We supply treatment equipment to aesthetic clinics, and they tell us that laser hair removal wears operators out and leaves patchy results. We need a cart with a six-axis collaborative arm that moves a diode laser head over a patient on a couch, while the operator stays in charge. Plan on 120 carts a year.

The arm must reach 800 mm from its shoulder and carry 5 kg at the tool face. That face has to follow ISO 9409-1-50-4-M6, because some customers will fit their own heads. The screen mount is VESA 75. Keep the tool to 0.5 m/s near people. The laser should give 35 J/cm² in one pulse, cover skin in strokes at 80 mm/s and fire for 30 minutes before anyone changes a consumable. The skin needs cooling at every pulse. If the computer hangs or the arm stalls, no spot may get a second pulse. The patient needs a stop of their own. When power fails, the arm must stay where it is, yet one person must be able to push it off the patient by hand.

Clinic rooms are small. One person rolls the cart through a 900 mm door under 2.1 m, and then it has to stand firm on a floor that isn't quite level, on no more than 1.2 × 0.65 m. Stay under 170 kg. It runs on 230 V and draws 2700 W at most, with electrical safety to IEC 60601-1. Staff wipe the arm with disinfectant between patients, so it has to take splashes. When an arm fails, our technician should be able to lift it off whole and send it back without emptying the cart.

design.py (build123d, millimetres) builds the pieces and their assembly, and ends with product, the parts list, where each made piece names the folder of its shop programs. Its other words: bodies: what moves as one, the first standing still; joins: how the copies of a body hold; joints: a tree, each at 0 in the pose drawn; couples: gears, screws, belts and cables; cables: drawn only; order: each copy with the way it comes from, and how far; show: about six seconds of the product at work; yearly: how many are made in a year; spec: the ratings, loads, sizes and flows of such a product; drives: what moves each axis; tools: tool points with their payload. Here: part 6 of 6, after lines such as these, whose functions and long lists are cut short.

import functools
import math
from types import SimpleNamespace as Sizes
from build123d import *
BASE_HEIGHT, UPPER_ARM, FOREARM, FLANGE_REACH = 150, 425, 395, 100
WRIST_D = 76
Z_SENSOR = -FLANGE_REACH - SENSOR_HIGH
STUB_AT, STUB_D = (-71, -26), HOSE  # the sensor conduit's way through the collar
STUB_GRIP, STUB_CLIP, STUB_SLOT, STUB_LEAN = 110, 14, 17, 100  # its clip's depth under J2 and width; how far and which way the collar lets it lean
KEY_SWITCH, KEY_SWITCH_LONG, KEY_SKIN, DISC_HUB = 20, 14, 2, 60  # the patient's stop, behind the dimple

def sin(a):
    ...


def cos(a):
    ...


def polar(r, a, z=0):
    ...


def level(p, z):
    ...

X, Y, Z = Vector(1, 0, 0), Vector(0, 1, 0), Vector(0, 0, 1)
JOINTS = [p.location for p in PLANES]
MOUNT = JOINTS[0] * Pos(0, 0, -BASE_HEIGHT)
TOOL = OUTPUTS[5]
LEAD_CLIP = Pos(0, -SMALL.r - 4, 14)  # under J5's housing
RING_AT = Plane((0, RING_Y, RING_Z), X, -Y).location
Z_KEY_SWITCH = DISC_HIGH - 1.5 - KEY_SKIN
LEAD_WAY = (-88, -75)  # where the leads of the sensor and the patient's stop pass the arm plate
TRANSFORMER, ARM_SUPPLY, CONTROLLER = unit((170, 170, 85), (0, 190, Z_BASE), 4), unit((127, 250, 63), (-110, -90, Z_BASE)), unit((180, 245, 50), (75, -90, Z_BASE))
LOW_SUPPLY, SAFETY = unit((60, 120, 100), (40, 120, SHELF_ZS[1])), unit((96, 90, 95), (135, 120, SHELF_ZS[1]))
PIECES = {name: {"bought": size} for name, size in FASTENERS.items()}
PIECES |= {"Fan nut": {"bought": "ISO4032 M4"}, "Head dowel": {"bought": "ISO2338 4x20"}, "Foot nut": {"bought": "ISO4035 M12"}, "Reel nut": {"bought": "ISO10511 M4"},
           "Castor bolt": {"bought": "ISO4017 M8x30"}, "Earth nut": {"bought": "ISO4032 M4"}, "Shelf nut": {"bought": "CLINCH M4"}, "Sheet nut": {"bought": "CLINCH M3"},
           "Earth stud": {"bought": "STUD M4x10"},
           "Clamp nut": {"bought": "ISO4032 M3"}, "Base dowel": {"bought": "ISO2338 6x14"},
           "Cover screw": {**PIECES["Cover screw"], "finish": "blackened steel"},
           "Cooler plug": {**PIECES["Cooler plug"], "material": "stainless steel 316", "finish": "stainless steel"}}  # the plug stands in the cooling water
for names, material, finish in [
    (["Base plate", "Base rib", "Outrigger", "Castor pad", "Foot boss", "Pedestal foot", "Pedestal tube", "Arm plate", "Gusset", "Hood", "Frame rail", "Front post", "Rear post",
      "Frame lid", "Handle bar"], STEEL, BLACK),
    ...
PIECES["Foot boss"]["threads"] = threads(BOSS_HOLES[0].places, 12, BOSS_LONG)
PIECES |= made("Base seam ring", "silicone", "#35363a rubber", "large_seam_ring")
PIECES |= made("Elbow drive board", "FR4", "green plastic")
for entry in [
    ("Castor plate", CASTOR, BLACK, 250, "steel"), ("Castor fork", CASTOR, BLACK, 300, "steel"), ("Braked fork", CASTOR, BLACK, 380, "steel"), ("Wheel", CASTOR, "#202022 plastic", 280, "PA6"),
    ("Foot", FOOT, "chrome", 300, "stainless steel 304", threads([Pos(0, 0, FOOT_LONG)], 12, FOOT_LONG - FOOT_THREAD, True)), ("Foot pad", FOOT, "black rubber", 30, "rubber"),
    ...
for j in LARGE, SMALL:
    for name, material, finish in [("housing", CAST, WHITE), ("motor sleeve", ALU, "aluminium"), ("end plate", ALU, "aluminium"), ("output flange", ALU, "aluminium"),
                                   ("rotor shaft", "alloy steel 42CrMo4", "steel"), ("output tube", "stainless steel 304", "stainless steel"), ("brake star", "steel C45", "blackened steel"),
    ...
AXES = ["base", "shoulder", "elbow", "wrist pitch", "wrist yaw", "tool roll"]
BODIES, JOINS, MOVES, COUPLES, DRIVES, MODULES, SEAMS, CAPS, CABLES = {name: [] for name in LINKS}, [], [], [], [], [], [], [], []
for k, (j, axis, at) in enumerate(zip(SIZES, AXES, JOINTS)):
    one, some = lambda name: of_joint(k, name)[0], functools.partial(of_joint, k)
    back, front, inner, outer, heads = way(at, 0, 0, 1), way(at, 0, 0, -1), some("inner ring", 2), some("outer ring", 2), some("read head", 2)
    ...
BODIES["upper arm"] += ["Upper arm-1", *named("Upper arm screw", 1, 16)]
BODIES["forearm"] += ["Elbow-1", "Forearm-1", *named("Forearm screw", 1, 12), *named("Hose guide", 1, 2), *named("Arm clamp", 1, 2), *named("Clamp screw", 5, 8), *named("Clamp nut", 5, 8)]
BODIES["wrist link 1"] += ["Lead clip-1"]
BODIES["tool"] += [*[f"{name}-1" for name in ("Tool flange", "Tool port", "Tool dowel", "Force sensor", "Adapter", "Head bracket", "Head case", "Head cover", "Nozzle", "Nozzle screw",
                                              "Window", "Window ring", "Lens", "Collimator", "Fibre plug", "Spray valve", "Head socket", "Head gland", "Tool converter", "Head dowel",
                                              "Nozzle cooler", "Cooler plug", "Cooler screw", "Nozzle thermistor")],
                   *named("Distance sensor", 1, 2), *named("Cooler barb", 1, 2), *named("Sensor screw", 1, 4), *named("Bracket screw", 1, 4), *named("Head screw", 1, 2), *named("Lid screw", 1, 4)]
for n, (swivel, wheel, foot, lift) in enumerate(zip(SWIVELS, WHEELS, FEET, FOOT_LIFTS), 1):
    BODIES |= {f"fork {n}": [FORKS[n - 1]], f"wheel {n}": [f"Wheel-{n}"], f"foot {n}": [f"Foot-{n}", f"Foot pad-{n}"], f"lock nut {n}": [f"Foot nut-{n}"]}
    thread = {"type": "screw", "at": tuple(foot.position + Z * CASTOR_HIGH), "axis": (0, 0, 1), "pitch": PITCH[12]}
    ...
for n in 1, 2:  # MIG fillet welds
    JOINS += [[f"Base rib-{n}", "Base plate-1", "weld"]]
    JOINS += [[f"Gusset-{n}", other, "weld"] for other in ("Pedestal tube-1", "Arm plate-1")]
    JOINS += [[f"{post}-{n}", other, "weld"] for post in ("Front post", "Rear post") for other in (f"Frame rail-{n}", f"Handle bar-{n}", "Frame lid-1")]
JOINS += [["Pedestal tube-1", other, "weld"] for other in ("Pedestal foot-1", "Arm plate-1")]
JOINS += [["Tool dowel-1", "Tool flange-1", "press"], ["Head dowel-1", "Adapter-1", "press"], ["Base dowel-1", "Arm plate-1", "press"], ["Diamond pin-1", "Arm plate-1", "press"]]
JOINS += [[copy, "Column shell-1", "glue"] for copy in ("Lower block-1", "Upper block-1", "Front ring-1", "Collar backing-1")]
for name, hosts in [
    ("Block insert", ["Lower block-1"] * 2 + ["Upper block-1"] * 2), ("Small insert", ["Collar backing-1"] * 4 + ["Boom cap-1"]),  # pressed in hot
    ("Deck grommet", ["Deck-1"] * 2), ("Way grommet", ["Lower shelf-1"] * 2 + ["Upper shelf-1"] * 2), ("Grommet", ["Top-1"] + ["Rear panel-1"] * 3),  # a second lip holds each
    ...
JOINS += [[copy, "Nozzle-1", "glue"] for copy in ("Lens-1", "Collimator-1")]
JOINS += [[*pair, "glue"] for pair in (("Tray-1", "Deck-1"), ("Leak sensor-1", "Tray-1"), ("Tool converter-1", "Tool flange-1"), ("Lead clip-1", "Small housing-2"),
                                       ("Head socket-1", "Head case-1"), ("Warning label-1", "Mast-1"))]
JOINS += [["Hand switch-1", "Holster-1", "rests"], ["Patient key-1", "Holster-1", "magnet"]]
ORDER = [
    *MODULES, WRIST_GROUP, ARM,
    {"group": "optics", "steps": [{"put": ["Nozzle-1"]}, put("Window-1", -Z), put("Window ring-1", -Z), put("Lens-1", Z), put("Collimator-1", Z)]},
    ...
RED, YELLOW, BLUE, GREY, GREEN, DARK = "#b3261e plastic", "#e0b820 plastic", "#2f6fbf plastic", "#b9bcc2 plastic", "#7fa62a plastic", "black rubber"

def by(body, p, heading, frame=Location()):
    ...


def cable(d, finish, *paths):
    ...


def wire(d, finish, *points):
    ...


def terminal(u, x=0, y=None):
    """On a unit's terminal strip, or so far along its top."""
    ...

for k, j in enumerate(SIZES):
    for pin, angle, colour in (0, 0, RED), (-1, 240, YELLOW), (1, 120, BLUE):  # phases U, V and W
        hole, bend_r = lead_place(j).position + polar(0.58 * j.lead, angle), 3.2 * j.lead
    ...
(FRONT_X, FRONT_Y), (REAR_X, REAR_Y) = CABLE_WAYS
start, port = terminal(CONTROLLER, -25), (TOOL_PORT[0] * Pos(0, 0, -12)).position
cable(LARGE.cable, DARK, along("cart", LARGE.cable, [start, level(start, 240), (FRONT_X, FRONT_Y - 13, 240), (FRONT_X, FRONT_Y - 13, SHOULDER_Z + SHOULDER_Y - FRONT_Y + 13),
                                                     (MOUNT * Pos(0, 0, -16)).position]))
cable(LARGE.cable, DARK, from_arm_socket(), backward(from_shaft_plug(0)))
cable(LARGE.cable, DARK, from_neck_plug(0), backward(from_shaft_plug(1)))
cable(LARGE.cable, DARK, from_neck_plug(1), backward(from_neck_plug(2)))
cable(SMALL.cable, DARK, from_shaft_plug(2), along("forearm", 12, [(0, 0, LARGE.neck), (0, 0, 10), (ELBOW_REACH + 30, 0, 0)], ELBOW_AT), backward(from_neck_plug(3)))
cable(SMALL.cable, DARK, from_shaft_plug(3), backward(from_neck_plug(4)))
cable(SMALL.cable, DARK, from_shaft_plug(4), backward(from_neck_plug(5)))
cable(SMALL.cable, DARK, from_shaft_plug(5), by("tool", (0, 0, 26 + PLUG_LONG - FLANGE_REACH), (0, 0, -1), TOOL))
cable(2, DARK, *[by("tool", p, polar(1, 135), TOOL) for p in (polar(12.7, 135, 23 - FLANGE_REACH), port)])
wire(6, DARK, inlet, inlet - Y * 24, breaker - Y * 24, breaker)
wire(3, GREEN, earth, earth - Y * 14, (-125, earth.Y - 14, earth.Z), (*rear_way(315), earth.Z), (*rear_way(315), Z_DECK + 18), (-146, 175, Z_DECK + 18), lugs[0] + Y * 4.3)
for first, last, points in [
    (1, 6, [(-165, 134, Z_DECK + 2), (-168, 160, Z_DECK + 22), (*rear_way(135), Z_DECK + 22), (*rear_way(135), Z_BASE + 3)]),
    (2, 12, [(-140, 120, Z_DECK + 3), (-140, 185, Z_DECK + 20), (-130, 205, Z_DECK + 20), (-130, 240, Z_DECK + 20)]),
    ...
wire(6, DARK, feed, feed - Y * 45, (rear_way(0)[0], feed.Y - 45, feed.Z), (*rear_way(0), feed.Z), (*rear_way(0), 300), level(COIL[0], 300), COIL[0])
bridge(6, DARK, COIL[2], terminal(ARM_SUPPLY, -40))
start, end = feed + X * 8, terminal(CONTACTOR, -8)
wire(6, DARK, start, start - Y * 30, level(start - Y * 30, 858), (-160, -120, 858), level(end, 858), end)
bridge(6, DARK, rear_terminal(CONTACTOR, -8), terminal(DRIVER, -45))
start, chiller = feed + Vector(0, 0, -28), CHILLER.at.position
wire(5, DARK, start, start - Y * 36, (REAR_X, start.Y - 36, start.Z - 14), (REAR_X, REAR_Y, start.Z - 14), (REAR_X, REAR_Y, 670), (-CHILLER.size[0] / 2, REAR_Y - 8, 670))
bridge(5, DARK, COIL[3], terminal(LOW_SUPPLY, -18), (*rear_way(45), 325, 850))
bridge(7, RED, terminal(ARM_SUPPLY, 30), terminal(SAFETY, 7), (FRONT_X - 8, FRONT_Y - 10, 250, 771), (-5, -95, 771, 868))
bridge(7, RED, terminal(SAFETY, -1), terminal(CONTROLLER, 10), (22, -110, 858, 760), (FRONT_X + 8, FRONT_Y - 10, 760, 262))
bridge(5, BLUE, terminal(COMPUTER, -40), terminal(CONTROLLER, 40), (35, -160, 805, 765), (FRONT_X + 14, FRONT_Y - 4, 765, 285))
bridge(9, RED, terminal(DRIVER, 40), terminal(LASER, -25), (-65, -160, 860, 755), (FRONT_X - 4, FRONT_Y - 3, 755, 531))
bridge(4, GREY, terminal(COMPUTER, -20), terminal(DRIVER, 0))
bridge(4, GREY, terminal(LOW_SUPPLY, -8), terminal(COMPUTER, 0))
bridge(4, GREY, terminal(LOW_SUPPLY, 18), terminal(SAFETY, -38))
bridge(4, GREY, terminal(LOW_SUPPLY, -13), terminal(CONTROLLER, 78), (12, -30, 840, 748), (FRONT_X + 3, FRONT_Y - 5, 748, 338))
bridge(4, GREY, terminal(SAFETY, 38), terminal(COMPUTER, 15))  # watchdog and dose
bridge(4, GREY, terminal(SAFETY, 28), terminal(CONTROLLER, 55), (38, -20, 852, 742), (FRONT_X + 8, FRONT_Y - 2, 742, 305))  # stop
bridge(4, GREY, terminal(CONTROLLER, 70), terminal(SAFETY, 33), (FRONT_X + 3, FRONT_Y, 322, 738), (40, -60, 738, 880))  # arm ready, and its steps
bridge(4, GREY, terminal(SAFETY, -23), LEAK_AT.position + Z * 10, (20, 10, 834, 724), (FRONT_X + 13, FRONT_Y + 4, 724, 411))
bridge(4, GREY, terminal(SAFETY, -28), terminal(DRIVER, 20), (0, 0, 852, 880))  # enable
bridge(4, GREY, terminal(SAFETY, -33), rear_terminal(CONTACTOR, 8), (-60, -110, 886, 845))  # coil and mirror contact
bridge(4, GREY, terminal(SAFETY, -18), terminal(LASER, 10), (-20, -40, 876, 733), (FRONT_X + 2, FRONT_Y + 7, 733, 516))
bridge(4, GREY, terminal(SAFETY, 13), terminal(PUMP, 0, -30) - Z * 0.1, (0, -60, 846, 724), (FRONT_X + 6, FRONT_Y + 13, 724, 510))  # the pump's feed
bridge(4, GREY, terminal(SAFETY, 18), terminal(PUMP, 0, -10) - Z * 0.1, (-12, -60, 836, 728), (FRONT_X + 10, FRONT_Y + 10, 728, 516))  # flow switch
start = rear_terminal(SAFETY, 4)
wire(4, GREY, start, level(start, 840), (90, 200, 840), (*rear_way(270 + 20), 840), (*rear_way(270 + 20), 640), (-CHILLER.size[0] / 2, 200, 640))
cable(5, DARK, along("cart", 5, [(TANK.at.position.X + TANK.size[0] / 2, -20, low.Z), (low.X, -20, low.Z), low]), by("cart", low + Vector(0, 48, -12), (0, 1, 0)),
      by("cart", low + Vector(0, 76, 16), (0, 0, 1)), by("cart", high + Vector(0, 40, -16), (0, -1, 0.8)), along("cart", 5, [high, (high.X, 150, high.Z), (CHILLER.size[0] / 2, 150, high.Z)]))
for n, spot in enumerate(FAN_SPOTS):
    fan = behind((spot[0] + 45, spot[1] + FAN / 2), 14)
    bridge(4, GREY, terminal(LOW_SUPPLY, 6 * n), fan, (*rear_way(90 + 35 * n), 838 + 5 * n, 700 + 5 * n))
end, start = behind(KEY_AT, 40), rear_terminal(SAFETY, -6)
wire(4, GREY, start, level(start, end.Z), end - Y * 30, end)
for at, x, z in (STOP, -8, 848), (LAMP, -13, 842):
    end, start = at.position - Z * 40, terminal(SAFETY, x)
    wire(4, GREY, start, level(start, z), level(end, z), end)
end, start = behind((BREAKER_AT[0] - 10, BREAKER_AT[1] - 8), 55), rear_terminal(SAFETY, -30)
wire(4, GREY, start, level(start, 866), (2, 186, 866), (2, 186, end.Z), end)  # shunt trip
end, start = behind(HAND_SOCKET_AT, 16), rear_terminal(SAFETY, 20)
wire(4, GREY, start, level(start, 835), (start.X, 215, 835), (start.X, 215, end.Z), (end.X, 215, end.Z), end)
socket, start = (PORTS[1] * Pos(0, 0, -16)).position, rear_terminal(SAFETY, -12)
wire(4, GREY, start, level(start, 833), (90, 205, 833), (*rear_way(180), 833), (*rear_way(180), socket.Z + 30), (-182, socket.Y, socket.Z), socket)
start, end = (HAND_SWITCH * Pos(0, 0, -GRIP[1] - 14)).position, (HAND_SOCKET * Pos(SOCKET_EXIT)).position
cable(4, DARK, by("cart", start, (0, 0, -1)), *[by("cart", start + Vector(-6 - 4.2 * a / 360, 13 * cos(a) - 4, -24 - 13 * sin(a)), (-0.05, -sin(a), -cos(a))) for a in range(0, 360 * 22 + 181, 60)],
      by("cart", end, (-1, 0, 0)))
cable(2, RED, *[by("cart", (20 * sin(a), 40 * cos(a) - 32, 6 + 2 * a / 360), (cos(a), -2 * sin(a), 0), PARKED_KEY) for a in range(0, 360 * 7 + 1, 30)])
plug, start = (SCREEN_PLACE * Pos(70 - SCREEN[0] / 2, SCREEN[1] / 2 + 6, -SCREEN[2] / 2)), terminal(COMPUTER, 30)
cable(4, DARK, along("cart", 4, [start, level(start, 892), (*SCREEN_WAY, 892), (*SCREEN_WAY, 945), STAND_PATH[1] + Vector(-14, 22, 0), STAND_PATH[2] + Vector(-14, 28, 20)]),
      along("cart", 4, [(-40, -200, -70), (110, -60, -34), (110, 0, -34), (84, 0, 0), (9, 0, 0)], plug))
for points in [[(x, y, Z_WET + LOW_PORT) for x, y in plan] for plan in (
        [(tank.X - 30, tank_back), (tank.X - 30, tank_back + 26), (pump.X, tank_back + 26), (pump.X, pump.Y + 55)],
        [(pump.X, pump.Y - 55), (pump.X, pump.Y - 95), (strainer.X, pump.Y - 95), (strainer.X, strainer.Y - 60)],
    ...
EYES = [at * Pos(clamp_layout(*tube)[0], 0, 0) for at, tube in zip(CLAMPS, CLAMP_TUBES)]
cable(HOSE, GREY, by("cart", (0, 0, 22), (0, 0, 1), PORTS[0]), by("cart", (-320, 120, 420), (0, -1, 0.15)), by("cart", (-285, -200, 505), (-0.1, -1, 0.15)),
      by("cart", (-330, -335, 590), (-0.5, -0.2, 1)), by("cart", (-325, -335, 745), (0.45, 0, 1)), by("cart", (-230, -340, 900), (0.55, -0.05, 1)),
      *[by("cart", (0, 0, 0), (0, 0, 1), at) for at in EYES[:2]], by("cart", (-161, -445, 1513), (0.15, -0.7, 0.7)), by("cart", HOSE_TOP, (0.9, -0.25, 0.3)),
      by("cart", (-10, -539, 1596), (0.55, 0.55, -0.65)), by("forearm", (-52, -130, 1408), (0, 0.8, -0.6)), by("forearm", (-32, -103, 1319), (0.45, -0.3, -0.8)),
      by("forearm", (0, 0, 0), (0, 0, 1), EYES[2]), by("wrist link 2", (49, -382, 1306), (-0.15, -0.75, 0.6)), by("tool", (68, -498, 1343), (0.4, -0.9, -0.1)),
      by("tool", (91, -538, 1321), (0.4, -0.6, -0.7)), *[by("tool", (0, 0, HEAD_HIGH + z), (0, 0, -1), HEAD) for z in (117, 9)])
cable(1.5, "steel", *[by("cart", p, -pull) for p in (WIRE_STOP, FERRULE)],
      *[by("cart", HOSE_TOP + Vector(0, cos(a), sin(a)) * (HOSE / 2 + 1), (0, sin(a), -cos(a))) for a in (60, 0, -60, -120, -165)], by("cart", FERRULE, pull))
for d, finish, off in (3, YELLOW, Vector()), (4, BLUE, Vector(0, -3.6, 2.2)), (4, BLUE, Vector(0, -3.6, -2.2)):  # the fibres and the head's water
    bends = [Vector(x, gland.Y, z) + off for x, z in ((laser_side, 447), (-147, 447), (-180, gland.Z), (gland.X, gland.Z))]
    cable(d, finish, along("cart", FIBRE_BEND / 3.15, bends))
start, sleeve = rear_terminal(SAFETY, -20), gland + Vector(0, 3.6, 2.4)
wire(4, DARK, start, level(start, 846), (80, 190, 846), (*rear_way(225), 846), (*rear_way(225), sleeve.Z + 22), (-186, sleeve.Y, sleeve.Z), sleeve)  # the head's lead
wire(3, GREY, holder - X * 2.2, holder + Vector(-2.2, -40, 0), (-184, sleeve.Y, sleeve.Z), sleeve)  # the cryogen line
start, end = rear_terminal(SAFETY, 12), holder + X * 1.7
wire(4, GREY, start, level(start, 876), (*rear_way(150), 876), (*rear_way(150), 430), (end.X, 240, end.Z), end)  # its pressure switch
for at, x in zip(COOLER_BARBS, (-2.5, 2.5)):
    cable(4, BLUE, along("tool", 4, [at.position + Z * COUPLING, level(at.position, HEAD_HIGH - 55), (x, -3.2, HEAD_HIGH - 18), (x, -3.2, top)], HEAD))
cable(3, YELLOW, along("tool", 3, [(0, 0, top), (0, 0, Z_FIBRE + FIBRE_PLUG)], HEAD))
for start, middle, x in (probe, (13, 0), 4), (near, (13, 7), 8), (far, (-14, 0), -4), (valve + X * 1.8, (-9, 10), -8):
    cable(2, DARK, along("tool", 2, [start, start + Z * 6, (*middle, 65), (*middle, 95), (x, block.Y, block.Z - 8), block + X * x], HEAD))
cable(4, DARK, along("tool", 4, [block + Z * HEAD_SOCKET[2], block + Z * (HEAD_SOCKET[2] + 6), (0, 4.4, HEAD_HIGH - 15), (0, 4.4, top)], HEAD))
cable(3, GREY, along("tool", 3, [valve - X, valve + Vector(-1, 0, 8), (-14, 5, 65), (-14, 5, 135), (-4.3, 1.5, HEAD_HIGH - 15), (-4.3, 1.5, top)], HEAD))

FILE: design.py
# the force sensor's lead comes up beside J1 and follows the arm in a conduit
stub, lead_way, start = MOUNT * Pos(*STUB_AT, BASE_HEIGHT - STUB_GRIP), MOUNT * Pos(*LEAD_WAY, 0), terminal(CONTROLLER, -60)
wire(4, DARK, start, level(start, 240), (FRONT_X - 14, FRONT_Y - 4, 290), (FRONT_X - 14, FRONT_Y - 4, 790), (-88, -250, 800), (lead_way * Pos(0, 0, -30)).position,
     (lead_way * Pos(0, 0, 13)).position, *[(stub * Pos(-6, -2, z - STUB_CLIP)).position for z in (-13, 0)])
cable(STUB_D, GREY, *[by("cart", (0, 0, z), (0, 0, 1), stub) for z in (-STUB_CLIP, 0, 40)], by("shoulder link", (-92, -345, 1060), (0, 0.75, 0.65)),
      by("upper arm", (-125, -140, 1035), (-0.1, 1, 0)), by("upper arm", (-120, -25, 1020), (0.4, 0.85, 0.3)),  # its slack lies beside the upper arm
      by("forearm", (58, -14, 1166), (0, -0.9, 0.4)), by("forearm", (0, 0, 0), (0, 0, 1), EYES[3]), by("forearm", (0, 0, 16), (0, 0, 1), EYES[3]))
# Beyond the conduit it is a coiled cord, which pays out as the wrist turns; its straight tail slides through the clip from a bight behind J5's cap
COIL_AT, COIL_R, COIL_PITCH, COIL_TURNS = Vector(125, -245, 1180), 14, 5, 5.5
clip = JOINTS[4] * LEAD_CLIP
cable(4, DARK, by("forearm", (0, 0, 16), (0, 0, 1), EYES[3]), by("forearm", (70, -205, 1170), (0.7, -1, -0.15)),
      *[by("forearm", COIL_AT + Vector(COIL_R * sin(a), -COIL_PITCH * a / 360, -COIL_R * cos(a)), (cos(a), -0.06, sin(a))) for a in range(0, round(360 * COIL_TURNS) + 1, 60)],
      by("forearm", (83, -281, 1216), (-0.7, -0.6, 0.4)), by("forearm", (49, -318, 1190), (-0.1, -0.2, -1)), by("forearm", (59, -322, 1163), (0.7, -0.1, -0.7)),
      *[by("wrist link 1", (0, 0, z), (0, 0, -1), clip) for z in (10, -10)],
      by("tool", polar(WRIST_D / 2, 125, Z_SENSOR + 12), polar(-1, 125), TOOL))

# the patient's stop: with slack to draw it out, over the arm plate and down beside the sensor's lead
start, end = (RING_AT * Pos(0, 0, Z_KEY_SWITCH - KEY_SWITCH_LONG - 8)).position, terminal(SAFETY, 23)
wire(4, GREY, start, start + Y * 10, start + Vector(30, 16, 30), start + Vector(30, 20, 75), start + Vector(-30, 30, 80), *[(lead_way * Pos(4.5, 0, z)).position for z in (24, -30)],
     (-83, -256, 815), (-83, -256, 770), (-28, -135, 770), (-28, -135, 838), level(end, 838), end)

product = {
    "name": "Cart-mounted laser treatment cobot", "yearly": 120, "pieces": PIECES, "bodies": BODIES, "joins": JOINS, "joints": MOVES, "couples": COUPLES, "drives": DRIVES,
    "tools": [{"on": "Tool flange-1", "at": tuple((TOOL * Pos(0, 0, -FLANGE_REACH)).position), "payload_kg": 5}],
    "cables": CABLES, "order": ORDER,
    "show": [
        {"move": {"shoulder": 70, "elbow": -75, "wrist pitch": -5}, "seconds": 1.5},
        {"move": {"base": 25, "shoulder": 112, "elbow": -105, "wrist pitch": 7, "wrist yaw": 17, "tool roll": 90}, "seconds": 1.2},
        {"move": {"base": -25, "wrist yaw": -17, "tool roll": -90}, "seconds": 1.5},
        {"move": {"base": 25, "shoulder": 100, "elbow": -80, "wrist pitch": 20, "wrist yaw": 17, "tool roll": 90}, "seconds": 1.5},
        {"move": dict.fromkeys(AXES, 0), "seconds": 1.8}],
    "spec": {"grams": 151000, "volts": 230, "watts": 2700,
             "mates": [["Tool flange-1", "PCD 50"], ["Screen stand-1", "VESA 75"]]},
}
